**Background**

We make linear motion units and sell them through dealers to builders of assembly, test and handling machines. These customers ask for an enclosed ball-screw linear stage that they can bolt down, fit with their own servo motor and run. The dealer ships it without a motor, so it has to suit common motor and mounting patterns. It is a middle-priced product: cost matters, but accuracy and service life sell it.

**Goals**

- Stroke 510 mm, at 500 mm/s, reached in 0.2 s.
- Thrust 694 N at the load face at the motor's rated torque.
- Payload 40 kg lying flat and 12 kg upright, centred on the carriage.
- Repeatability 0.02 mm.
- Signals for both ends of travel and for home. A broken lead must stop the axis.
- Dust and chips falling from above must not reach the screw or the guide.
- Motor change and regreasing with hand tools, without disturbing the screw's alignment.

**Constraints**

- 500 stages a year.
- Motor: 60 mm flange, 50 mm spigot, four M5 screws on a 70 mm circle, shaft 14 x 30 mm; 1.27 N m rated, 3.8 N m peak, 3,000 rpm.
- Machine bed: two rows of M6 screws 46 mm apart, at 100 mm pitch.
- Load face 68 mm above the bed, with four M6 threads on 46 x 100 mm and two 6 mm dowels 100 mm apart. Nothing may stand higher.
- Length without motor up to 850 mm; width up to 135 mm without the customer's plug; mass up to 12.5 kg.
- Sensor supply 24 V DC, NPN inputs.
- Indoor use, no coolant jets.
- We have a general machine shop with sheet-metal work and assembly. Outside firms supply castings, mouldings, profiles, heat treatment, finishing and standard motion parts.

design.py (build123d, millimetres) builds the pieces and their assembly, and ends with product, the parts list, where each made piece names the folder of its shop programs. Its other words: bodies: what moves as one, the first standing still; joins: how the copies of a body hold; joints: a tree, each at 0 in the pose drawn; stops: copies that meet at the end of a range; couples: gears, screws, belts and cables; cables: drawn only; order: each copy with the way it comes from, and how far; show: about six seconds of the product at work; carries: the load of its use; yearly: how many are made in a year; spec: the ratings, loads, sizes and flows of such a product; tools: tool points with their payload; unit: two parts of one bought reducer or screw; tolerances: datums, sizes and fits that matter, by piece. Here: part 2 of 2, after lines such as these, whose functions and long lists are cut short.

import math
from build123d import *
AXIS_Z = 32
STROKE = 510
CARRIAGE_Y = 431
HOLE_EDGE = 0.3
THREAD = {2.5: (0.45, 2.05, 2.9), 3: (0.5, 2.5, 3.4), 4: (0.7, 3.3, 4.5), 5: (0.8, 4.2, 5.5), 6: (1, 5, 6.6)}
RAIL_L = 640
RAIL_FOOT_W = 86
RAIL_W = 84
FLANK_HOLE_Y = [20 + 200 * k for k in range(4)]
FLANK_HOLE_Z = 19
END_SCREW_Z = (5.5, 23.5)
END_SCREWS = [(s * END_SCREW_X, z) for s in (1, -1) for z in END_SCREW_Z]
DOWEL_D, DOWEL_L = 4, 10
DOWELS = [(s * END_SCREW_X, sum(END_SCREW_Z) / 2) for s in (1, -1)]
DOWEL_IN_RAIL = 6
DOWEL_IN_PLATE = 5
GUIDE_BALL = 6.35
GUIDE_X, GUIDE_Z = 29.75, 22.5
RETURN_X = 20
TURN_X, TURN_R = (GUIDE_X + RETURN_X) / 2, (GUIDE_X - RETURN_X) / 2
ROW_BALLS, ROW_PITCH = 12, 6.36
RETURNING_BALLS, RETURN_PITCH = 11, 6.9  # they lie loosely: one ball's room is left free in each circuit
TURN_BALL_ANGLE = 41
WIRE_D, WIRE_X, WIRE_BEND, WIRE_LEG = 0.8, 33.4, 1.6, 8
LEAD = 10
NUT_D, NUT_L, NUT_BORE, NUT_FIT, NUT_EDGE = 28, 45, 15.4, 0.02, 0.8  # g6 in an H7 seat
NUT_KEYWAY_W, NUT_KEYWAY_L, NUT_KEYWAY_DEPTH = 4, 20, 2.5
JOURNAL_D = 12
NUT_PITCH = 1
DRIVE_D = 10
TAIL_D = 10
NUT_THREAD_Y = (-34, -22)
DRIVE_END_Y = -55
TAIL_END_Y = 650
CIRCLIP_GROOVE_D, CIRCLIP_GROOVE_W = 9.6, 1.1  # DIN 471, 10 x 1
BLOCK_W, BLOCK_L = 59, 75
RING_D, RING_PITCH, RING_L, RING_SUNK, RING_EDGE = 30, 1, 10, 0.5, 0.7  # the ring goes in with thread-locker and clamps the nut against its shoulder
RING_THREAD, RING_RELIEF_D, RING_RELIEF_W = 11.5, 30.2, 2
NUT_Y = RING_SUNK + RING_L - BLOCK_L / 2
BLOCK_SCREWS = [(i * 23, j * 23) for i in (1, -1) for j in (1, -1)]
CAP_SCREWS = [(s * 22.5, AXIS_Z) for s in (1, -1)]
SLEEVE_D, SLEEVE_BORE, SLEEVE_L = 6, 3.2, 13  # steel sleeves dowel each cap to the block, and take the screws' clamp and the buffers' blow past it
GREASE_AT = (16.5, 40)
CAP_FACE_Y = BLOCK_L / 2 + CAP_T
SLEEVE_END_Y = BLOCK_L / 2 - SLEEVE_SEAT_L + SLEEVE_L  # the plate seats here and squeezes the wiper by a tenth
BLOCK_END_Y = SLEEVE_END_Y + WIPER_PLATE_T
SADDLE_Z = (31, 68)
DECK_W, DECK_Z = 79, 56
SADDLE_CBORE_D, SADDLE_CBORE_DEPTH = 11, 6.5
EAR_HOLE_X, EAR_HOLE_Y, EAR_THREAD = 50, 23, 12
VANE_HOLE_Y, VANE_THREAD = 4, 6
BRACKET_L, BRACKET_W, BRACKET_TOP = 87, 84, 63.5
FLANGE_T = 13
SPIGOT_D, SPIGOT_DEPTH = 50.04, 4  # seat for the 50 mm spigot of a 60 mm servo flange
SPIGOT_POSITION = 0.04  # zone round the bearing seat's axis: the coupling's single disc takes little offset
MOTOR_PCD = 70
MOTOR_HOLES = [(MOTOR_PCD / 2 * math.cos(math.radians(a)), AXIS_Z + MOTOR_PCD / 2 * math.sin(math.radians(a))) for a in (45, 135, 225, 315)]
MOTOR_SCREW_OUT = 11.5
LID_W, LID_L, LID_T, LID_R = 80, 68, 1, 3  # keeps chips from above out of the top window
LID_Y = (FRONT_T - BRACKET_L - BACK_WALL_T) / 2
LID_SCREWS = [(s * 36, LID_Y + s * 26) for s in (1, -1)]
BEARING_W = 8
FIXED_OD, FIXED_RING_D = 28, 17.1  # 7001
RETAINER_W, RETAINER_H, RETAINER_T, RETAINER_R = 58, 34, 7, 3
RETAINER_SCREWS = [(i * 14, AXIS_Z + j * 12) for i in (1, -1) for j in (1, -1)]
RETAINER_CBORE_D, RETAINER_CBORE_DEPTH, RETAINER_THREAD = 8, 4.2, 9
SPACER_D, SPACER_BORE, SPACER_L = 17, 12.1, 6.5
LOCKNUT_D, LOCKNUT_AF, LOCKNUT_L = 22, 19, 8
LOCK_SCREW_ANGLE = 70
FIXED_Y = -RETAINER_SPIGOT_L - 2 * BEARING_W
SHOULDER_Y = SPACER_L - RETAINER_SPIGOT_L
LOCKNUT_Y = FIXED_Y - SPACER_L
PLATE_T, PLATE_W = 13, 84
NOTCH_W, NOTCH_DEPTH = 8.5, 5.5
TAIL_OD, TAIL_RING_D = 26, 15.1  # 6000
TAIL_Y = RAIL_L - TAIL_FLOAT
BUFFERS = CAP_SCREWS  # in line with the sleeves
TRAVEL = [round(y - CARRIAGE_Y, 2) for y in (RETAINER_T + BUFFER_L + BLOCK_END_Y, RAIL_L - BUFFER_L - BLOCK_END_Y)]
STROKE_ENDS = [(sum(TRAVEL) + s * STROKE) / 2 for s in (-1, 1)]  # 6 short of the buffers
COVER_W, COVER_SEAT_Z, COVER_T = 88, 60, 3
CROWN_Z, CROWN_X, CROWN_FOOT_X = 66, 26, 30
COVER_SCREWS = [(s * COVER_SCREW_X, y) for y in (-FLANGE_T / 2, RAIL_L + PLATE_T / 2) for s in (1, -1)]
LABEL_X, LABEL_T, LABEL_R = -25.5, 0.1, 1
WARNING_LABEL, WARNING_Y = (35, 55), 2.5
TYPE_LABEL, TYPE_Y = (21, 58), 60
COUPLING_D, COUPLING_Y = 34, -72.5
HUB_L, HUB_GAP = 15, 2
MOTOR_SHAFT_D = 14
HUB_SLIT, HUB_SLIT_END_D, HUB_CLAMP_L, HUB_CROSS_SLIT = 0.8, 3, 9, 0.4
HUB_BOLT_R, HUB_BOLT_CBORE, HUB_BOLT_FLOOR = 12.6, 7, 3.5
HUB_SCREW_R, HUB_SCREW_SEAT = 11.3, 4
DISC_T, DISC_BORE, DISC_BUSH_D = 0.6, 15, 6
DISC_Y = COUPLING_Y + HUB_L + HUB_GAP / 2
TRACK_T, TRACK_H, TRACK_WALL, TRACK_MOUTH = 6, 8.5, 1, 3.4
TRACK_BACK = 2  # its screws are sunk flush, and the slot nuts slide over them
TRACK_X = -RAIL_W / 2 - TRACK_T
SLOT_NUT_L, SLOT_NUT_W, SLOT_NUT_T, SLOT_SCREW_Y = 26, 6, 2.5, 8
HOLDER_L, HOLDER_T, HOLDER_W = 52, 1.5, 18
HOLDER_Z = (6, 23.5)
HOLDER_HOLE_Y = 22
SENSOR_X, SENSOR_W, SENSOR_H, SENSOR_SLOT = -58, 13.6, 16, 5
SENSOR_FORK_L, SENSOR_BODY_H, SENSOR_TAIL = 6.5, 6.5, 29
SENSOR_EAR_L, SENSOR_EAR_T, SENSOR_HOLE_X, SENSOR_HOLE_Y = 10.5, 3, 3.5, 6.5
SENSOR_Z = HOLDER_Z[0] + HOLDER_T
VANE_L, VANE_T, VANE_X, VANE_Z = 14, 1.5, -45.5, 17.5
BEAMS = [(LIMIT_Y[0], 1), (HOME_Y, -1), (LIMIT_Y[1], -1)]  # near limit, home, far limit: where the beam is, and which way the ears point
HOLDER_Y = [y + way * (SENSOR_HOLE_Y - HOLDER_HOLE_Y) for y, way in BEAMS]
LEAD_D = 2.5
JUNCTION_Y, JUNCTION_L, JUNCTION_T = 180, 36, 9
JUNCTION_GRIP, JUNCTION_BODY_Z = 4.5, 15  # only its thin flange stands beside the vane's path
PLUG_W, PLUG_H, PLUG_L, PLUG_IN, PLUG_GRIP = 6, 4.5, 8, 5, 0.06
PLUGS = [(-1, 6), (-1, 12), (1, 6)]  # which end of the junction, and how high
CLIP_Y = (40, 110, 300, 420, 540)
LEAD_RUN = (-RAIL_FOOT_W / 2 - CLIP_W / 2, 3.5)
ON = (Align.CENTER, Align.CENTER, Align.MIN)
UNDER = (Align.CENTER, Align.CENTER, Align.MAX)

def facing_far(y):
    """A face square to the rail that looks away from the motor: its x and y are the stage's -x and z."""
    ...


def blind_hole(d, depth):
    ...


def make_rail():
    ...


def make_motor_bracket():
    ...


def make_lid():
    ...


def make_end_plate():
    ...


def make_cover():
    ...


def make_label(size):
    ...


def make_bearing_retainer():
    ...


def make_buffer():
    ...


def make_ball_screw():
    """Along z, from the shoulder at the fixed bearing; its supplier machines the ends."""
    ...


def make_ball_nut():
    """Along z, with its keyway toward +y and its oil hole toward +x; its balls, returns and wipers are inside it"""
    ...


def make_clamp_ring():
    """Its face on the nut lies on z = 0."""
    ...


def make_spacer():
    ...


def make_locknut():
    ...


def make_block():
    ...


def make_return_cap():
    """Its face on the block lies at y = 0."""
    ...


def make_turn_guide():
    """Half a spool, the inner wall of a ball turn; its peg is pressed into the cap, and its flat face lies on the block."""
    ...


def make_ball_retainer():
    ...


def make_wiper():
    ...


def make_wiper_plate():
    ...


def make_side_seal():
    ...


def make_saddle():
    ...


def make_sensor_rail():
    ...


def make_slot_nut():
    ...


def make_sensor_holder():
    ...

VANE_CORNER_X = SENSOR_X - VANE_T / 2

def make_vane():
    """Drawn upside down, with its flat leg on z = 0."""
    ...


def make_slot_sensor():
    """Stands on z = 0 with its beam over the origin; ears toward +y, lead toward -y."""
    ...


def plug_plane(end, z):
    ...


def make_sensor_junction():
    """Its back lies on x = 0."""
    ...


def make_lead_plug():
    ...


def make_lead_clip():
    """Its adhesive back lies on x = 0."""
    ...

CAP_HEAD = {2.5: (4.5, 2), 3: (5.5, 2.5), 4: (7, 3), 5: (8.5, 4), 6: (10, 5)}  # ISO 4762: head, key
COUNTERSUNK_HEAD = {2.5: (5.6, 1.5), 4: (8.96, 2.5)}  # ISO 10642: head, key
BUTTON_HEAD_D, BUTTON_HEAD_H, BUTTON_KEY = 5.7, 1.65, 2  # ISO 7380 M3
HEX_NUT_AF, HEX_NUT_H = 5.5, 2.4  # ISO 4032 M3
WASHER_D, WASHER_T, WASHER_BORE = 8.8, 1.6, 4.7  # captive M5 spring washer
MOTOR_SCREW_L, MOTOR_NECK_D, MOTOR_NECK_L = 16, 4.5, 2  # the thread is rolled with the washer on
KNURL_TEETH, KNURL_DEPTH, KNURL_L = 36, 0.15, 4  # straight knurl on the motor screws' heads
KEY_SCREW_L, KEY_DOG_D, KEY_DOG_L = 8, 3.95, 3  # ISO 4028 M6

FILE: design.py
CIRCLIP_T, CIRCLIP_LUG, CIRCLIP_BACK, CIRCLIP_GAP, CIRCLIP_LUG_W, CIRCLIP_HOLE = 1, 3.3, 1.8, 2.4, 3, 1.5
LOCK_SCREW_L, LOCK_TIP_D, LOCK_TIP_OUT = 5, 1.9, 0.9
NIPPLE_THREAD, NIPPLE_AF, NIPPLE_HEX, NIPPLE_L, NIPPLE_HEAD_D = 8, 6, 2.5, 6, 5


def shank(d, length):
    with BuildPart() as part:
        Cylinder(d / 2, length, align=UNDER)
        chamfer(part.edges().group_by(Axis.Z)[0], 0.12 * d)
    return part.part


def key_socket(key, top, depth):
    with BuildPart() as socket:
        with BuildSketch(Plane.XY.offset(top)):
            RegularPolygon(key / 2, 6, major_radius=False, rotation=30)
        extrude(amount=-depth)
    return socket.part


def make_cap_screw(d, length):
    head, key = CAP_HEAD[d]
    with BuildPart() as screw:
        Cylinder(head / 2, d, align=ON)
        chamfer(screw.edges().group_by(Axis.Z)[-1], d / 10)
        add(shank(d, length))
        add(key_socket(key, d, 0.55 * d), mode=Mode.SUBTRACT)
    return screw.part


def make_motor_screw():
    with BuildPart() as screw:
        add(make_cap_screw(5, MOTOR_SCREW_L))
        with BuildSketch():
            Circle(WASHER_D / 2)
            Circle(MOTOR_NECK_D / 2, mode=Mode.SUBTRACT)
        extrude(amount=-MOTOR_NECK_L, mode=Mode.SUBTRACT)
        with BuildSketch():
            with PolarLocations(CAP_HEAD[5][0] / 2 + KNURL_DEPTH, KNURL_TEETH):
                RegularPolygon(2 * KNURL_DEPTH, 4)
        extrude(amount=KNURL_L, mode=Mode.SUBTRACT)
    return screw.part


def make_countersunk_screw(d, length):
    head, key = COUNTERSUNK_HEAD[d]
    with BuildPart() as screw:
        Cone(d / 2, head / 2, (head - d) / 2, align=UNDER)
        add(shank(d, length))
        add(key_socket(key, 0, 0.44 * d), mode=Mode.SUBTRACT)
    return screw.part


def make_button_screw(length):
    with BuildPart() as screw:
        Cylinder(BUTTON_HEAD_D / 2, BUTTON_HEAD_H, align=ON)
        fillet(screw.edges().group_by(Axis.Z)[-1], BUTTON_HEAD_H - 0.2)
        add(shank(3, length))
        add(key_socket(BUTTON_KEY, BUTTON_HEAD_H, 1), mode=Mode.SUBTRACT)
    return screw.part


def make_hex_nut():
    with BuildPart() as nut:
        with BuildSketch():
            RegularPolygon(HEX_NUT_AF / 2, 6, major_radius=False)
        extrude(amount=HEX_NUT_H)
        Hole(3 / 2)
    return nut.part


def make_grease_plug():
    with BuildPart() as plug:
        add(shank(4, 8))
        add(key_socket(2, 0, 2.5), mode=Mode.SUBTRACT)
    return plug.part


def make_lock_screw():
    with BuildPart() as screw:
        with Locations((0, 0, LOCK_SCREW_L)):
            add(shank(4, LOCK_SCREW_L - LOCK_TIP_OUT))
        add(key_socket(2, LOCK_SCREW_L, 1.5), mode=Mode.SUBTRACT)
        Cylinder(LOCK_TIP_D / 2, LOCK_TIP_OUT, align=ON)  # brass tip
    return screw.part


def make_key_screw():
    """Its dog's tip lies on z = 0."""
    with BuildPart() as screw:
        with Locations((0, 0, KEY_SCREW_L)):
            add(shank(6, KEY_SCREW_L - KEY_DOG_L))
        add(key_socket(3, KEY_SCREW_L, 2), mode=Mode.SUBTRACT)
        Cylinder(KEY_DOG_D / 2, KEY_DOG_L, align=ON)
    return screw.part


def make_sleeve():
    with BuildPart() as sleeve:
        Cylinder(SLEEVE_D / 2, SLEEVE_L, align=ON)
        chamfer(sleeve.edges().filter_by(GeomType.CIRCLE), HOLE_EDGE)
        Hole(SLEEVE_BORE / 2)
    return sleeve.part


def make_spring_washer():
    with BuildPart() as washer:
        Cylinder(WASHER_D / 2, WASHER_T, align=ON)
        Hole(WASHER_BORE / 2)
        with Locations(Location((WASHER_D / 2, 0, WASHER_T / 2), (30, 0, 0))):
            Box(WASHER_D / 2, 0.3, 4 * WASHER_T, mode=Mode.SUBTRACT)
    return washer.part


def make_dowel():
    with BuildPart() as dowel:
        Cylinder(DOWEL_D / 2, DOWEL_L, align=ON)
        chamfer(dowel.edges().filter_by(GeomType.CIRCLE), DOWEL_D / 10)
    return dowel.part


def make_circlip():
    inner, lug_x = CIRCLIP_GROOVE_D / 2, (CIRCLIP_GAP + CIRCLIP_LUG_W) / 2
    with BuildPart() as ring:
        with BuildSketch():
            with Locations((0, 0.2 * CIRCLIP_BACK)):
                Circle(inner + 0.8 * CIRCLIP_BACK)
            Rectangle(CIRCLIP_GAP + 2 * CIRCLIP_LUG_W, inner + CIRCLIP_LUG, align=(Align.CENTER, Align.MAX))
            Circle(inner + CIRCLIP_LUG, mode=Mode.INTERSECT)
            Circle(inner, mode=Mode.SUBTRACT)
            Rectangle(CIRCLIP_GAP, inner + 2 * CIRCLIP_LUG, align=(Align.CENTER, Align.MAX), mode=Mode.SUBTRACT)
            with Locations(*[(s * lug_x, -math.sqrt((inner + CIRCLIP_LUG - CIRCLIP_HOLE) ** 2 - lug_x**2)) for s in (1, -1)]):
                Circle(CIRCLIP_HOLE / 2, mode=Mode.SUBTRACT)
        extrude(amount=CIRCLIP_T)
    return ring.part


def make_ball(d):
    with BuildPart() as ball:
        Sphere(d / 2)
    return ball.part


def make_bearing_ring(bore, outside):
    with BuildPart() as ring:
        Cylinder(outside / 2, BEARING_W, align=ON)
        Hole(bore / 2)
        chamfer(ring.edges().filter_by(GeomType.CIRCLE), 0.3)
    return ring.part


def make_grease_nipple():
    with BuildPart() as nipple:
        add(shank(4, NIPPLE_THREAD))
        with BuildSketch():
            RegularPolygon(NIPPLE_AF / 2, 6, major_radius=False)
        extrude(amount=NIPPLE_HEX)
        Cylinder(NIPPLE_HEAD_D / 2 - 0.8, NIPPLE_L, align=ON)
        with Locations((0, 0, NIPPLE_L)):
            Cone(NIPPLE_HEAD_D / 2, NIPPLE_HEAD_D / 2 - 0.8, NIPPLE_HEX, align=UNDER)
        with Locations((0, 0, NIPPLE_HEX)):
            blind_hole(2, NIPPLE_HEX + NIPPLE_THREAD)
    return nipple.part


def make_coupling_hub(bore):
    """Its face toward the disc lies on z = 0; the slit opens toward +y."""
    screw_z = HUB_L - HUB_CLAMP_L / 2
    with BuildPart() as hub:
        Cylinder(COUPLING_D / 2, HUB_L, align=ON)
        Hole(bore / 2)
        chamfer(hub.edges().filter_by(GeomType.CIRCLE), 0.3)
        with BuildSketch(Plane.XY.offset(HUB_L)):
            with Locations((0, -HUB_BOLT_R)):
                Circle(HUB_SLIT_END_D / 2)
                Rectangle(HUB_SLIT, COUPLING_D, align=(Align.CENTER, Align.MIN))
        extrude(amount=-HUB_CLAMP_L, mode=Mode.SUBTRACT)
        with Locations((0, -HUB_BOLT_CBORE / 2 - 1, HUB_L - HUB_CLAMP_L)):  # frees the jaws from the flange
            Box(COUPLING_D, COUPLING_D, HUB_CROSS_SLIT, align=(Align.CENTER, Align.MIN, Align.MIN), mode=Mode.SUBTRACT)
        with Locations((0, 0, HUB_L)):
            with GridLocations(2 * HUB_BOLT_R, 0, 2, 1):
                CounterBoreHole(THREAD[3][2] / 2, HUB_BOLT_CBORE / 2, HUB_L - HUB_BOLT_FLOOR)
        with Locations(Plane((HUB_SCREW_SEAT, HUB_SCREW_R, screw_z), z_dir=(1, 0, 0))):
            Cylinder(CAP_HEAD[4][0] / 2 + 0.25, COUPLING_D, align=ON, mode=Mode.SUBTRACT)
            blind_hole(THREAD[4][2], HUB_SCREW_SEAT)
            blind_hole(4, COUPLING_D)
    return hub.part


def make_coupling_disc():
    """A pack of leaves, with two tapped bushes toward each hub."""
    with BuildPart() as disc:
        Cylinder(COUPLING_D / 2 - 0.3, DISC_T)
        Hole(DISC_BORE / 2)
        with GridLocations(2 * HUB_BOLT_R, 0, 2, 1):
            with Locations((0, 0, HUB_GAP / 2)):
                Cylinder(DISC_BUSH_D / 2, HUB_GAP - 0.3, align=UNDER)
        with GridLocations(0, 2 * HUB_BOLT_R, 1, 2):
            with Locations((0, 0, -HUB_GAP / 2)):
                Cylinder(DISC_BUSH_D / 2, HUB_GAP - 0.3, align=ON)
        with PolarLocations(HUB_BOLT_R, 4):
            Hole(3 / 2)
    return disc.part


# ================================================================ where the balls lie, from the block's middle
def row(side, x, count, pitch):
    return [Vector(side * x, pitch * (k - (count - 1) / 2), GUIDE_Z) for k in range(count)]


def in_turn(side, end, angle):
    """A point of a ball turn: -90 degrees is at the return hole, 90 at the loaded groove."""
    return Vector(side * (TURN_X + TURN_R * math.sin(math.radians(angle))), end * (BLOCK_L / 2 + TURN_R * math.cos(math.radians(angle))), GUIDE_Z)


def feeding_path(side, end, angle):
    """A ball's way out of a turn: round it, along the open groove, and off to the side."""
    points = [in_turn(side, end, angle + (90 - angle) * k / 8) for k in range(9)]
    points += [points[-1] - Vector(0, end * ROW_PITCH), points[-1] + Vector(side * 15, -end * ROW_PITCH)]
    return [list(b - a) for a, b in zip(points, points[1:])]


RETURN_BALLS = [centre for s in (1, -1) for centre in row(s, RETURN_X, RETURNING_BALLS, RETURN_PITCH)]
TURN_PLACES = [(end, k * TURN_BALL_ANGLE) for end in (1, -1) for k in (-1, 1)]
FED_BALLS = {s: [in_turn(s, *place) for place in TURN_PLACES] + row(s, GUIDE_X, ROW_BALLS, ROW_PITCH) for s in (1, -1)}
GUIDE_BALLS = RETURN_BALLS + FED_BALLS[1] + FED_BALLS[-1]


if __name__ == "__main__":
    to_motor, to_far, to_left, downward = Rot(90, 0, 0), Rot(-90, 0, 0), Rot(0, -90, 0), Rot(180, 0, 0)
    carriage = Pos(0, CARRIAGE_Y, 0)
    block_ends = [carriage, carriage * Rot(0, 0, 180)]
    on_axis = lambda y: Pos(0, y, AXIS_Z) * to_far
    locknut_place = Pos(0, LOCKNUT_Y, AXIS_Z) * to_motor * Rot(0, 0, LOCK_SCREW_ANGLE)
    hubs = [Pos(0, DISC_Y - HUB_GAP / 2, AXIS_Z) * to_motor, on_axis(DISC_Y + HUB_GAP / 2) * Rot(0, 0, -90)]
    sensors = [Pos(SENSOR_X, y, SENSOR_Z) * Rot(0, 0, 90 - 90 * way) for y, way in BEAMS]
    junction = Pos(TRACK_X, JUNCTION_Y, 0)

    m25x5, m3x5, m4x10, m4x12 = make_cap_screw(2.5, 5), make_cap_screw(3, 5), make_cap_screw(4, 10), make_cap_screw(4, 12)
    m4x16, m4x20, m5x16, m6x12 = make_cap_screw(4, 16), make_cap_screw(4, 20), make_motor_screw(), make_cap_screw(6, 12)
    m3x8, hex_nut = make_cap_screw(3, 8), make_hex_nut()
    button5, button6, button8, button20 = make_button_screw(5), make_button_screw(6), make_button_screw(8), make_button_screw(20)
    sunk25x5, sunk4x10 = make_countersunk_screw(2.5, 5), make_countersunk_screw(4, 10)
    guide_ball, sleeve, dowel, washer = make_ball(GUIDE_BALL), make_sleeve(), make_dowel(), make_spring_washer()
    fixed_inner, fixed_outer = make_bearing_ring(JOURNAL_D, FIXED_RING_D), make_bearing_ring(FIXED_RING_D + 0.2, FIXED_OD)
    buffer, spacer, seal, cap, guide, retainer_wire = make_buffer(), make_spacer(), make_side_seal(), make_return_cap(), make_turn_guide(), make_ball_retainer()
    wiper, wiper_plate, slot_nut, holder, sensor = make_wiper(), make_wiper_plate(), make_slot_nut(), make_sensor_holder(), make_slot_sensor()
    plug, clip = make_lead_plug(), make_lead_clip()

    assembly = Compound(children=[
        Location() * make_rail(),  # Rail-1
        Location() * make_motor_bracket(),  # Motor bracket-1
        Pos(0, RAIL_L, 0) * make_end_plate(),  # End plate-1
        Location() * make_cover(),  # Cover-1
        Pos(0, LID_Y, BRACKET_TOP) * make_lid(),  # Lid-1
        Location() * make_bearing_retainer(),  # Bearing retainer-1
        *[Pos(x, DOWEL_IN_RAIL, z) * to_motor * dowel for x, z in DOWELS],  # Dowel
        *[Pos(x, RAIL_L - DOWEL_IN_RAIL, z) * to_far * dowel for x, z in DOWELS],  # Dowel
        *[Pos(x, -FLANGE_T, z) * to_motor * m4x20 for x, z in END_SCREWS],  # Bracket screw
        *[Pos(x, RAIL_L + PLATE_T - NOTCH_DEPTH, z) * to_far * m4x16 for x, z in END_SCREWS],  # End plate screw
        *[Pos(x, RETAINER_T - RETAINER_CBORE_DEPTH, z) * to_far * m4x10 for x, z in RETAINER_SCREWS],  # Retainer screw
        *[Pos(x, y, COVER_SEAT_Z + COVER_T) * sunk4x10 for x, y in COVER_SCREWS],  # Cover screw
        *[Pos(x, y, BRACKET_TOP + LID_T) * button6 for x, y in LID_SCREWS],  # Lid screw
        *[Pos(x, -BRACKET_L - MOTOR_SCREW_OUT, z) * to_motor * m5x16 for x, z in MOTOR_HOLES],  # Motor screw
        *[Pos(x, -BRACKET_L - MOTOR_SCREW_OUT, z) * to_far * washer for x, z in MOTOR_HOLES],  # Spring washer
        *[Pos(x, RETAINER_T, z) * to_far * buffer for x, z in BUFFERS],  # Buffer
        *[Pos(x, RAIL_L, z) * to_motor * buffer for x, z in BUFFERS],  # Buffer
        Pos(LABEL_X, WARNING_Y, CROWN_Z) * make_label(WARNING_LABEL),  # Warning label-1
        Pos(LABEL_X, TYPE_Y, CROWN_Z) * make_label(TYPE_LABEL),  # Type label-1
        *[on_axis(FIXED_Y + k * BEARING_W) * fixed_outer for k in (0, 1)],  # Fixed bearing outer ring
        on_axis(TAIL_Y) * make_bearing_ring(TAIL_RING_D + 0.2, TAIL_OD),  # Tail bearing outer ring-1

        on_axis(SHOULDER_Y) * make_ball_screw(),  # Ball screw-1
        *[on_axis(FIXED_Y + k * BEARING_W) * fixed_inner for k in (0, 1)],  # Fixed bearing inner ring
        on_axis(TAIL_Y) * make_bearing_ring(TAIL_D, TAIL_RING_D),  # Tail bearing inner ring-1
        on_axis(TAIL_Y + BEARING_W) * Rot(0, 0, 30) * make_circlip(),  # Circlip-1
        *[on_axis(y) * spacer for y in (SHOULDER_Y - SPACER_L, LOCKNUT_Y)],  # Spacer
        locknut_place * Rot(0, 0, -45) * make_locknut(),  # Locknut-1
        locknut_place * Pos(JOURNAL_D / 2, 0, LOCKNUT_L / 2) * Rot(0, 90, 0) * make_lock_screw(),  # Lock screw-1
        hubs[0] * make_coupling_hub(MOTOR_SHAFT_D),  # Coupling motor hub-1
        hubs[1] * make_coupling_hub(DRIVE_D),  # Coupling screw hub-1
        Pos(0, DISC_Y, AXIS_Z) * to_motor * make_coupling_disc(),  # Coupling disc-1
        *[hub * Pos(s * HUB_BOLT_R, 0, HUB_BOLT_FLOOR) * m3x5 for hub in hubs for s in (1, -1)],  # Coupling bolt
        *[hub * Pos(HUB_SCREW_SEAT, HUB_SCREW_R, HUB_L - HUB_CLAMP_L / 2) * Rot(0, 90, 0) * m4x12 for hub in hubs],  # Coupling screw

        carriage * make_block(),  # Block-1
        carriage * make_saddle(),  # Saddle-1
        *[carriage * Pos(x, y, DECK_Z - SADDLE_CBORE_DEPTH) * m6x12 for x, y in BLOCK_SCREWS],  # Saddle screw
        carriage * on_axis(NUT_Y) * make_ball_nut(),  # Ball nut-1
        carriage * Pos(0, NUT_Y, AXIS_Z) * to_motor * make_clamp_ring(),  # Clamp ring-1
        carriage * Pos(0, NUT_Y + NUT_L / 2, AXIS_Z - NUT_D / 2 + NUT_KEYWAY_DEPTH) * downward * make_key_screw(),  # Key screw-1
        *[carriage * Pos(centre) * guide_ball for centre in GUIDE_BALLS],  # Guide ball
        *[end * Pos(s * TURN_X, BLOCK_L / 2, GUIDE_Z) * guide for end in block_ends for s in (1, -1)],  # Turn guide
        *[end * Pos(0, BLOCK_L / 2, 0) * cap for end in block_ends],  # Return cap
        *[end * Pos(x, SLEEVE_END_Y, z) * to_motor * sleeve for end in block_ends for x, z in CAP_SCREWS],  # Sleeve
        *[end * Pos(WIRE_X, 0, GUIDE_Z) * retainer_wire for end in block_ends],  # Ball retainer
        *[end * facing_far(CAP_FACE_Y).location * wiper for end in block_ends],  # Wiper
        *[end * facing_far(SLEEVE_END_Y).location * wiper_plate for end in block_ends],  # Wiper plate
        *[end * Pos(BLOCK_W / 2, 0, 0) * seal for end in block_ends],  # Side seal
        *[end * Pos(x, BLOCK_END_Y, z) * to_far * button20 for end in block_ends for x, z in CAP_SCREWS],  # Cap screw
        block_ends[0] * Pos(GREASE_AT[0], CAP_FACE_Y, GREASE_AT[1]) * to_far * make_grease_nipple(),  # Grease nipple-1
        block_ends[1] * Pos(GREASE_AT[0], CAP_FACE_Y, GREASE_AT[1]) * to_far * make_grease_plug(),  # Grease plug-1
        carriage * Pos(VANE_CORNER_X, 0, SADDLE_Z[0]) * Rot(0, 180, 0) * make_vane(),  # Vane-1
        *[carriage * Pos(-EAR_HOLE_X, s * VANE_HOLE_Y, SADDLE_Z[0] - VANE_T) * downward * m25x5 for s in (1, -1)],  # Vane screw

        Pos(-RAIL_W / 2, 0, FLANK_HOLE_Z) * make_sensor_rail(),  # Sensor rail-1
        *[Pos(-RAIL_W / 2 - TRACK_BACK, y, FLANK_HOLE_Z) * to_left * sunk25x5 for y in FLANK_HOLE_Y],  # Sensor rail screw
        *[Pos(TRACK_X + TRACK_WALL + SLOT_NUT_T, y, FLANK_HOLE_Z) * to_left * slot_nut for y in (*HOLDER_Y, JUNCTION_Y)],  # Slot nut
        *[Pos(TRACK_X, y, HOLDER_Z[0]) * holder for y in HOLDER_Y],  # Sensor holder
        *[Pos(TRACK_X - HOLDER_T, y + s * SLOT_SCREW_Y, FLANK_HOLE_Z) * to_left * button5 for y in HOLDER_Y for s in (1, -1)],  # Holder screw
        *[place * sensor for place in sensors],  # Slot sensor
        *[place * Pos(s * SENSOR_HOLE_X, SENSOR_HOLE_Y, SENSOR_EAR_T) * m3x8 for place in sensors for s in (1, -1)],  # Sensor screw
        *[place * Pos(s * SENSOR_HOLE_X, SENSOR_HOLE_Y, -HOLDER_T - HEX_NUT_H) * Rot(0, 0, 30) * hex_nut for place in sensors for s in (1, -1)],  # Sensor nut
        junction * make_sensor_junction(),  # Sensor junction-1
        *[junction * Pos(-JUNCTION_GRIP, s * SLOT_SCREW_Y, FLANK_HOLE_Z) * to_left * button8 for s in (1, -1)],  # Junction screw
        *[junction * plug_plane(end, z).location * plug for end, z in PLUGS],  # Lead plug
        *[Pos(-RAIL_FOOT_W / 2, y, 0) * clip for y in CLIP_Y],  # Lead clip
    ])


def copies(name, count, first=1):
    return [f"{name}-{k}" for k in range(first, first + count)]


def put(names, way, travel):
    return {"put": [names] if isinstance(names, str) else names, "from": list(way), "travel": travel}


def made(folder, material, finish, **more):
    return {"folder": folder, "material": material, "finish": finish, **more}


def bought(name, material, finish, grams, **more):
    return {"bought": name, "material": material, "finish": finish, "grams": grams, **more}


def thread(male, d, pitch, start, end):
    return {"male": male, "d": d, "pitch": pitch, "from": list(start), "to": list(end)}


def lead(beam, plug):
    """From a sensor's tail to its plug; one that leaves the wrong way turns back under the holders."""
    (y, way), (end, z) = beam, plug
    height, (run_x, run_z) = SENSOR_Z + SENSOR_BODY_H / 2, LEAD_RUN
    plug_y = JUNCTION_Y + end * (JUNCTION_L / 2 + PLUG_L)
    points = [([SENSOR_X, y - way * SENSOR_TAIL, height], [0, -way, 0])]
    if way == -end and (y - JUNCTION_Y) * way < 0:
        turn_y, across = y + way * (SENSOR_HOLE_Y - HOLDER_HOLE_Y - HOLDER_L / 2 - 1), Vector(run_x - SENSOR_X, 0, run_z - height)
        points += [([SENSOR_X, turn_y, height], [0, -way, 0]), ([(SENSOR_X + run_x) / 2, turn_y - way * across.length / 2, (height + run_z) / 2], list(across.normalized())),
                   ([run_x, turn_y, run_z], [0, way, 0]), ([run_x, plug_y + end * 28, run_z], [0, way, 0])]
    points.append(([TRACK_X - JUNCTION_T / 2, plug_y, z], [0, -end, 0]))
    return {"d": LEAD_D, "finish": "black rubber", "through": [["frame", *point] for point in points]}


def sensor_steps(k):
    """A sensor is bolted to its holder on the bench, and both go onto the sensor rail."""
    bench = [put(f"Sensor holder-{k}", UP, 20), put(f"Slot sensor-{k}", UP, 25), put(copies("Sensor screw", 2, 2 * k - 1), UP, 25), put(copies("Sensor nut", 2, 2 * k - 1), DOWN, 10)]
    return [{"group": f"sensor {k}", "steps": bench}, put(f"@sensor {k}", LEFT, 25)]


def cap_steps(k, way):
    """A cap takes its turn guides, sleeves and nipple or plug on the bench, and goes over the screw's end; wiper and plate follow."""
    back, over = [-v for v in way], (TAIL_END_Y - CARRIAGE_Y if way == FAR else CARRIAGE_Y - DRIVE_END_Y)
    bench = [put(f"Return cap-{k}", UP, 40), put(copies("Turn guide", 2, 2 * k - 1), back, 12), put(copies("Sleeve", 2, 2 * k - 1), way, 18), put(("Grease nipple-1", "Grease plug-1")[k - 1], way, 12)]
    return [{"group": f"cap {k}", "steps": bench}, *(put(name, way, over) for name in (f"@cap {k}", f"Wiper-{k}", f"Wiper plate-{k}")), put(copies("Cap screw", 2, 2 * k - 1), way, 25)]


def feeding_steps(k, side):
    """With this groove upward, balls are pushed from it into both turns; then it is filled, and its wire shuts them in."""
    balls = copies("Guide ball", len(FED_BALLS[side]), GUIDE_BALLS.index(FED_BALLS[side][0]) + 1)
    turns = [{"put": [ball], "path": feeding_path(side, *place)} for ball, place in zip(balls, TURN_PLACES)]
    return [*turns, *(put(name, (side, 0, 0), 15) for name in (*balls[len(turns):], f"Ball retainer-{k}"))]


UP, DOWN, FAR, NEAR, RIGHT, LEFT = (0, 0, 1), (0, 0, -1), (0, 1, 0), (0, -1, 0), (1, 0, 0), (-1, 0, 0)
ALUMINIUM, BLACK, STEEL_BLACK = "aluminium 6061-T6", "#2b2c34 anodised aluminium", "blackened steel"
COUPLING = "disc coupling 34 x 32, clamp hubs, bores 10 and 14, 4 N m"
BALL_SCREW = "rolled ball screw 15 x 10, C7, ends machined, with preloaded cylindrical nut 28 x 45 and thread-form wipers, 8 kN"
FIXED_BEARING = "angular contact ball bearing 7001, 12 x 28 x 8, sealed, matched pair"
MOTOR_SCREW = "socket cap screw M5 x 16 with captive spring washer and locking patch"
HUB_THREAD = [thread(False, 4, 0.7, (-HUB_SLIT / 2, HUB_SCREW_R, HUB_L - HUB_CLAMP_L / 2), (-11, HUB_SCREW_R, HUB_L - HUB_CLAMP_L / 2))]
SCREW_TURN = 360 / LEAD  # degrees for each mm

product = {
    "name": "LK86 covered ball-screw linear stage, 510 mm stroke",
    "yearly": 500,
    "pieces": {
        "Rail": made("rail", "steel C45", STEEL_BLACK),
        "Motor bracket": made("motor_bracket", ALUMINIUM, BLACK),  # its motor face and seats are masked and stay bare; one finish is given
        "End plate": made("end_plate", ALUMINIUM, BLACK),
        "Cover": made("cover", "aluminium 6063-T6", BLACK),
        "Lid": made("lid", "steel DC01", STEEL_BLACK),
        "Bearing retainer": made("bearing_retainer", "steel C45", STEEL_BLACK),
        "Buffer": made("buffer", "TPU", "black rubber"),
        "Spacer": made("spacer", "steel C45", STEEL_BLACK),
        "Locknut": made("locknut", "steel C45", STEEL_BLACK, threads=[thread(False, JOURNAL_D, NUT_PITCH, (0, 0, 0), (0, 0, LOCKNUT_L))]),
        "Block": made("block", "case-hardening steel 16MnCr5", STEEL_BLACK, threads=[thread(False, RING_D, RING_PITCH, (0, -BLOCK_L / 2, AXIS_Z), (0, RING_THREAD - BLOCK_L / 2, AXIS_Z))]),
        "Saddle": made("saddle", ALUMINIUM, BLACK),
        "Clamp ring": made("clamp_ring", "steel C45", STEEL_BLACK, threads=[thread(True, RING_D, RING_PITCH, (0, 0, 0), (0, 0, RING_L))]),
        "Turn guide": made("turn_guide", "acetal (POM)", "black plastic"),
        "Return cap": made("return_cap", "acetal (POM)", "black plastic"),
        "Ball retainer": made("ball_retainer", "stainless steel 304", "stainless steel"),
        "Wiper": made("wiper", "rubber NBR", "black rubber"),
        "Wiper plate": made("wiper_plate", "stainless spring steel 301", "stainless steel"),
        "Side seal": made("side_seal", "rubber NBR", "black rubber"),
        "Vane": made("vane", "steel DC01", STEEL_BLACK),
        "Sensor rail": made("sensor_rail", "aluminium 6063-T6", BLACK),
        "Slot nut": made("slot_nut", "mild steel S235", "zinc steel"),
        "Sensor holder": made("sensor_holder", "steel DC01", STEEL_BLACK),
        "Ball screw": bought(BALL_SCREW, "bearing steel", "bright steel", 850, threads=[thread(True, JOURNAL_D, NUT_PITCH, *((0, 0, y - SHOULDER_Y) for y in NUT_THREAD_Y))]),
        "Ball nut": bought(BALL_SCREW, "bearing steel", "grey steel", 140),
        "Guide ball": {"bought": f"BALL {GUIDE_BALL}"},
        "Fixed bearing outer ring": bought(FIXED_BEARING, "bearing steel", "bright steel", 15),
        "Fixed bearing inner ring": bought(FIXED_BEARING, "bearing steel", "bright steel", 7),
        "Tail bearing outer ring": {"bought": "BEARING 6000"},
        "Tail bearing inner ring": {"bought": "BEARING 6000"},
        "Circlip": bought("shaft circlip DIN 471 10 x 1, groove 9.6 x 1.1", "spring steel", "blackened spring steel", 0.4, flexible=True),
        # Screws go into metal with medium thread-locker; on the motor screws it is a dry patch, and they stay only started until a motor is fitted.
        "Lock screw": bought("set screw with brass tip M4 x 5, socket 2", "steel, 45H", "black steel", 0.3, threads=[thread(True, 4, 0.7, (0, 0, LOCK_TIP_OUT), (0, 0, LOCK_SCREW_L))]),
        "Coupling motor hub": bought(COUPLING, "aluminium", "aluminium", 26, threads=HUB_THREAD),
        "Coupling screw hub": bought(COUPLING, "aluminium", "aluminium", 29, threads=HUB_THREAD),
        "Coupling disc": bought(COUPLING, "stainless steel", "stainless steel", 4),
        "Coupling bolt": bought(COUPLING, "steel", "black steel", 0.7),
        "Coupling screw": {"bought": "ISO4762 M4x12", "finish": "black steel"},
        "Dowel": {"bought": f"ISO2338 {DOWEL_D}x{DOWEL_L}"},
        "Bracket screw": {"bought": "ISO4762 M4x20", "finish": "stainless steel"},
        "End plate screw": {"bought": "ISO4762 M4x16", "finish": "stainless steel"},
        "Retainer screw": {"bought": "ISO4762 M4x10", "finish": "black steel"},
        "Cover screw": {"bought": "ISO10642 M4x10", "finish": "black steel"},
        "Lid screw": {"bought": "ISO7380 M3x6"},
        "Motor screw": bought(MOTOR_SCREW, "stainless steel", "stainless steel", 4.4, threads=[thread(True, 5, 0.8, (0, 0, -MOTOR_SCREW_L), (0, 0, -MOTOR_NECK_L))]),
        "Spring washer": bought(MOTOR_SCREW, "stainless steel", "stainless steel", 0.4),
        "Saddle screw": {"bought": "ISO4762 M6x12", "finish": "black steel"},
        # The key screw is run in to 0.2 N m only, and its thread-locker holds it: tightened further, it would squeeze the preloaded nut oval.
        "Key screw": bought("set screw with dog point ISO 4028 M6 x 8, socket 3", "steel, 45H", "black steel", 1.1, threads=[thread(True, 6, 1, (0, 0, KEY_DOG_L), (0, 0, KEY_SCREW_L))]),
        "Sleeve": bought("steel spacer sleeve for M3, 6 x 3.2 x 13", "steel", "zinc steel", 2),
        "Cap screw": {"bought": "ISO7380 M3x20"},
        "Grease nipple": bought("grease nipple M4, straight", "brass", "brass", 1.3, threads=[thread(True, 4, 0.7, (0, 0, -NIPPLE_THREAD), (0, 0, 0))]),
        "Grease plug": {"bought": "ISO4026 M4x8"},
        "Vane screw": {"bought": "ISO4762 M2.5x5"},
        "Sensor rail screw": {"bought": "ISO10642 M2.5x5"},
        "Holder screw": {"bought": "ISO7380 M3x5"},
        "Sensor screw": {"bought": "ISO4762 M3x8"},
        "Sensor nut": {"bought": "ISO4032 M3"},
        "Junction screw": {"bought": "ISO7380 M3x8"},
        "Slot sensor": bought("slot photo sensor, 5 mm slot, NPN, light-on, 24 V 15 mA, pre-wired", "PBT", "black plastic", 4),

        "Sensor junction": bought("sensor junction, three keyed ports to one M8 6-pin connector, 24 V 2 A", "PBT", "black plastic", 11),
        "Lead plug": bought("keyed 3-pin plug, 24 V 1 A", "PA66", "white plastic", 0.4),
        "Lead clip": bought("self-adhesive cable clip 2.5 mm", "PA66", "black plastic", 0.2),
        "Warning label": bought("self-adhesive film label 35 x 55", "PET", "white plastic", 0.3),
        "Type label": bought("self-adhesive film label 21 x 58", "PET", "white plastic", 0.2),
    },
    "bodies": {
        "frame": ["Rail-1"],
        "screw": ["Ball screw-1", *copies("Fixed bearing inner ring", 2), "Tail bearing inner ring-1", "Circlip-1", *copies("Spacer", 2), "Locknut-1", "Lock screw-1",
                  "Coupling motor hub-1", "Coupling screw hub-1", "Coupling disc-1", *copies("Coupling bolt", 4), *copies("Coupling screw", 2)],
        "carriage": ["Block-1", "Saddle-1", *copies("Saddle screw", 4), "Ball nut-1", "Clamp ring-1", "Key screw-1", *copies("Sleeve", 4), *copies("Side seal", 2),
                     *copies("Guide ball", len(GUIDE_BALLS)), *copies("Turn guide", 4), *copies("Return cap", 2), *copies("Ball retainer", 2), *copies("Wiper", 2), *copies("Wiper plate", 2),
                     *copies("Cap screw", 4), "Grease nipple-1", "Grease plug-1", "Vane-1", *copies("Vane screw", 2)],
    },
    "joins": [
        *[[dowel, "Rail-1", "press"] for dowel in copies("Dowel", 4)],
        *[[buffer, "Bearing retainer-1", "press"] for buffer in copies("Buffer", 2)],
        *[[buffer, "End plate-1", "press"] for buffer in copies("Buffer", 2, 3)],
        *[[f"{name}-{k + 1}", f"Return cap-{k // 2 + 1}", "press"] for name in ("Turn guide", "Sleeve") for k in range(4)],
        *[[seal, "Block-1", "glue"] for seal in copies("Side seal", 2)],
        ["Tail bearing inner ring-1", "Ball screw-1", "press"],
        ["Coupling screw hub-1", "Ball screw-1", "clamp"],
        ["Warning label-1", "Cover-1", "glue"],
        ["Type label-1", "Cover-1", "glue"],
        *[[clip, "Rail-1", "glue"] for clip in copies("Lead clip", len(CLIP_Y))],
        *[[plug, "Sensor junction-1", "press"] for plug in copies("Lead plug", 3)],  # each plug also latches in its port
    ],
    "joints": [
        {"name": "screw", "type": "hinge", "on": "frame", "moves": "screw", "at": [0, FIXED_Y + BEARING_W, AXIS_Z], "axis": [0, 1, 0], "range": [-TRAVEL[1] * SCREW_TURN, -TRAVEL[0] * SCREW_TURN]},
        {"name": "travel", "type": "slide", "on": "frame", "moves": "carriage", "at": [0, CARRIAGE_Y, GUIDE_Z], "axis": [0, 1, 0], "range": TRAVEL},
    ],
    "couples": [{"follows": "travel", "drive": "screw", "ratio": -1 / SCREW_TURN, "between": ["Ball nut-1", "Ball screw-1"], "unit": True}],
    "stops": [
        {"joint": "travel", "at": TRAVEL[0], "between": ["Wiper plate-2", "Buffer-1"]},
        {"joint": "travel", "at": TRAVEL[1], "between": ["Wiper plate-1", "Buffer-3"]},
    ],
    "tools": [{"on": "Saddle-1", "at": [0, CARRIAGE_Y, SADDLE_Z[1]], "payload_kg": 40}],
    "carries": [{"on": ["Saddle-1"], "newtons": 400}],
    # One supply rail: 24 V DC, 0.1 A, from the host's controller through the junction's M8 connector (+24 V, 0 V, three signals).
    # Near limit, home and far limit take 15 mA each through a three-core lead, and each switches one NPN input of that controller.
    # All three conduct while their beam is free, so a broken lead reads as a covered beam.
    # The controller stops the axis on either limit, and on home wherever the vane cannot be in it.
    # The limits trip 0.5 mm past the stroke and 5.6 mm before the buffers. At peak torque the motor stops 40 kg from 500 mm/s in 4 mm;
    # at rated torque the buffers take the rest, and they bear the stalled motor too.
    # The stage is sold without motor, brake, encoder, drive and stop button: these and their cables belong to the host.
    "cables": [lead(beam, plug) for beam, plug in zip(BEAMS, PLUGS)],
    "order": [
        put("Rail-1", UP, 50),
        {"group": "slider", "steps": [
            put("Block-1", UP, 50),
            put(["Ball screw-1", "Ball nut-1"], NEAR, TAIL_END_Y - CARRIAGE_Y + BLOCK_L),  # the nut never leaves its screw
            put("Key screw-1", DOWN, 15),
            put("Clamp ring-1", NEAR, CARRIAGE_Y - DRIVE_END_Y),
            *cap_steps(2, NEAR),
            *[put([f"Guide ball-{k}", f"Guide ball-{k + RETURNING_BALLS}"], FAR, BLOCK_L + 10) for k in range(1, RETURNING_BALLS + 1)],
            *cap_steps(1, FAR),
            *feeding_steps(1, 1),
            *feeding_steps(2, -1),
        ]},
        put("@slider", FAR, RAIL_L - DRIVE_END_Y + 10),
        put("Side seal-1", RIGHT, 20),
        put("Side seal-2", LEFT, 20),
        put(copies("Dowel", 2), NEAR, 12),
        put(copies("Dowel", 2, 3), FAR, 12),
        put("Spacer-1", NEAR, 70),
        {"group": "bearing housing", "steps": [
            put("Motor bracket-1", UP, 70),
            put(["Fixed bearing outer ring-1", "Fixed bearing inner ring-1"], FAR, 25),
            put(["Fixed bearing outer ring-2", "Fixed bearing inner ring-2"], FAR, 20),
            put("Bearing retainer-1", FAR, 10),
            put(copies("Retainer screw", 4), FAR, 15),
            put(copies("Buffer", 2), FAR, 10),
        ]},
        put("@bearing housing", NEAR, 80),
        *[{"put": [screw], "path": [[0, -25, 0], [math.copysign(20, x), 0, 0]]} for screw, (x, z) in zip(copies("Bracket screw", 4), END_SCREWS)],
        put("Spacer-2", NEAR, 80),
        put("Locknut-1", NEAR, 80),
        put("Lock screw-1", (math.cos(math.radians(LOCK_SCREW_ANGLE)), 0, math.sin(math.radians(LOCK_SCREW_ANGLE))), 45),
        put(["Tail bearing outer ring-1", "Tail bearing inner ring-1"], FAR, 15),
        put("Circlip-1", FAR, 10),
        {"group": "end", "steps": [put("End plate-1", UP, 70), put(copies("Buffer", 2, 3), NEAR, 10)]},
        put("@end", FAR, 25),
        put(copies("End plate screw", 4), FAR, 25),
        {"group": "coupling", "steps": [
            put(["Coupling motor hub-1", "Coupling screw hub-1", "Coupling disc-1", *copies("Coupling bolt", 4)], UP, 40),
            put("Coupling screw-1", RIGHT, 25),
            put("Coupling screw-2", UP, 25),
        ]},
        put("@coupling", NEAR, 55),
        {"group": "sensor rail", "steps": [
            put("Sensor rail-1", LEFT, 10),
            *[put(f"Slot nut-{k}", NEAR, RAIL_L + SLOT_NUT_L) for k in (3, 4, 2, 1)],
        ]},
        put("@sensor rail", LEFT, 15),
        put(copies("Sensor rail screw", 4), LEFT, 12),
        put(copies("Lead clip", len(CLIP_Y)), LEFT, 10),
        *[step for k in (1, 2, 3) for step in sensor_steps(k)],
        put(copies("Holder screw", 6), LEFT, 25),
        put("Sensor junction-1", LEFT, 10),
        put(copies("Junction screw", 2), LEFT, 20),
        put(copies("Lead plug", 2), NEAR, 10),
        put("Lead plug-3", FAR, 10),
        {"group": "table", "steps": [put("Saddle-1", UP, 40), put("Vane-1", DOWN, 10), put(copies("Vane screw", 2), DOWN, 10)]},
        put("@table", UP, 40),
        put(copies("Saddle screw", 4), UP, 20),
        put("Cover-1", UP, 30),
        put(copies("Cover screw", 4), UP, 15),
        put("Lid-1", UP, 20),
        put(copies("Lid screw", 2), UP, 15),
        put(["Warning label-1", "Type label-1"], UP, 10),
        *[put([f"Motor screw-{k}", f"Spring washer-{k}"], NEAR, 12) for k in range(1, 5)],
    ],
    "show": [
        {"move": {"screw": -STROKE_ENDS[0] * SCREW_TURN}, "seconds": 2},
        {"move": {"screw": -STROKE_ENDS[1] * SCREW_TURN}, "seconds": 2.5},
        {"move": {"screw": 0}, "seconds": 1.5},
    ],
    "tolerances": {
        "Motor bracket": {"general": "ISO 2768-mK", "datums": [[0, 0, END_SCREW_Z[0]], [0, FIXED_Y / 2, AXIS_Z], [DOWELS[0][0], -DOWEL_IN_PLATE / 2, DOWELS[0][1]]],
                          "features": [{"at": [0, SPIGOT_DEPTH / 2 - BRACKET_L, AXIS_Z], "d": SPIGOT_D, "size": "H7", "position": SPIGOT_POSITION}]},
    },
    "spec": {
        "size": [None, None, SADDLE_Z[1]],
        "grams": 11000,
        "volts": 24,
        "mates": [["Motor bracket-1", f"PCD {MOTOR_PCD}"]],
        "work": [{"drive": "screw", "by": "motor", "out": "travel", "travel": STROKE, "newtons": 694, "rated": 1270}],
        "loads": [{"on": "Saddle-1", "newtons": 694, "way": [0, 1, 0]}],
    },
}
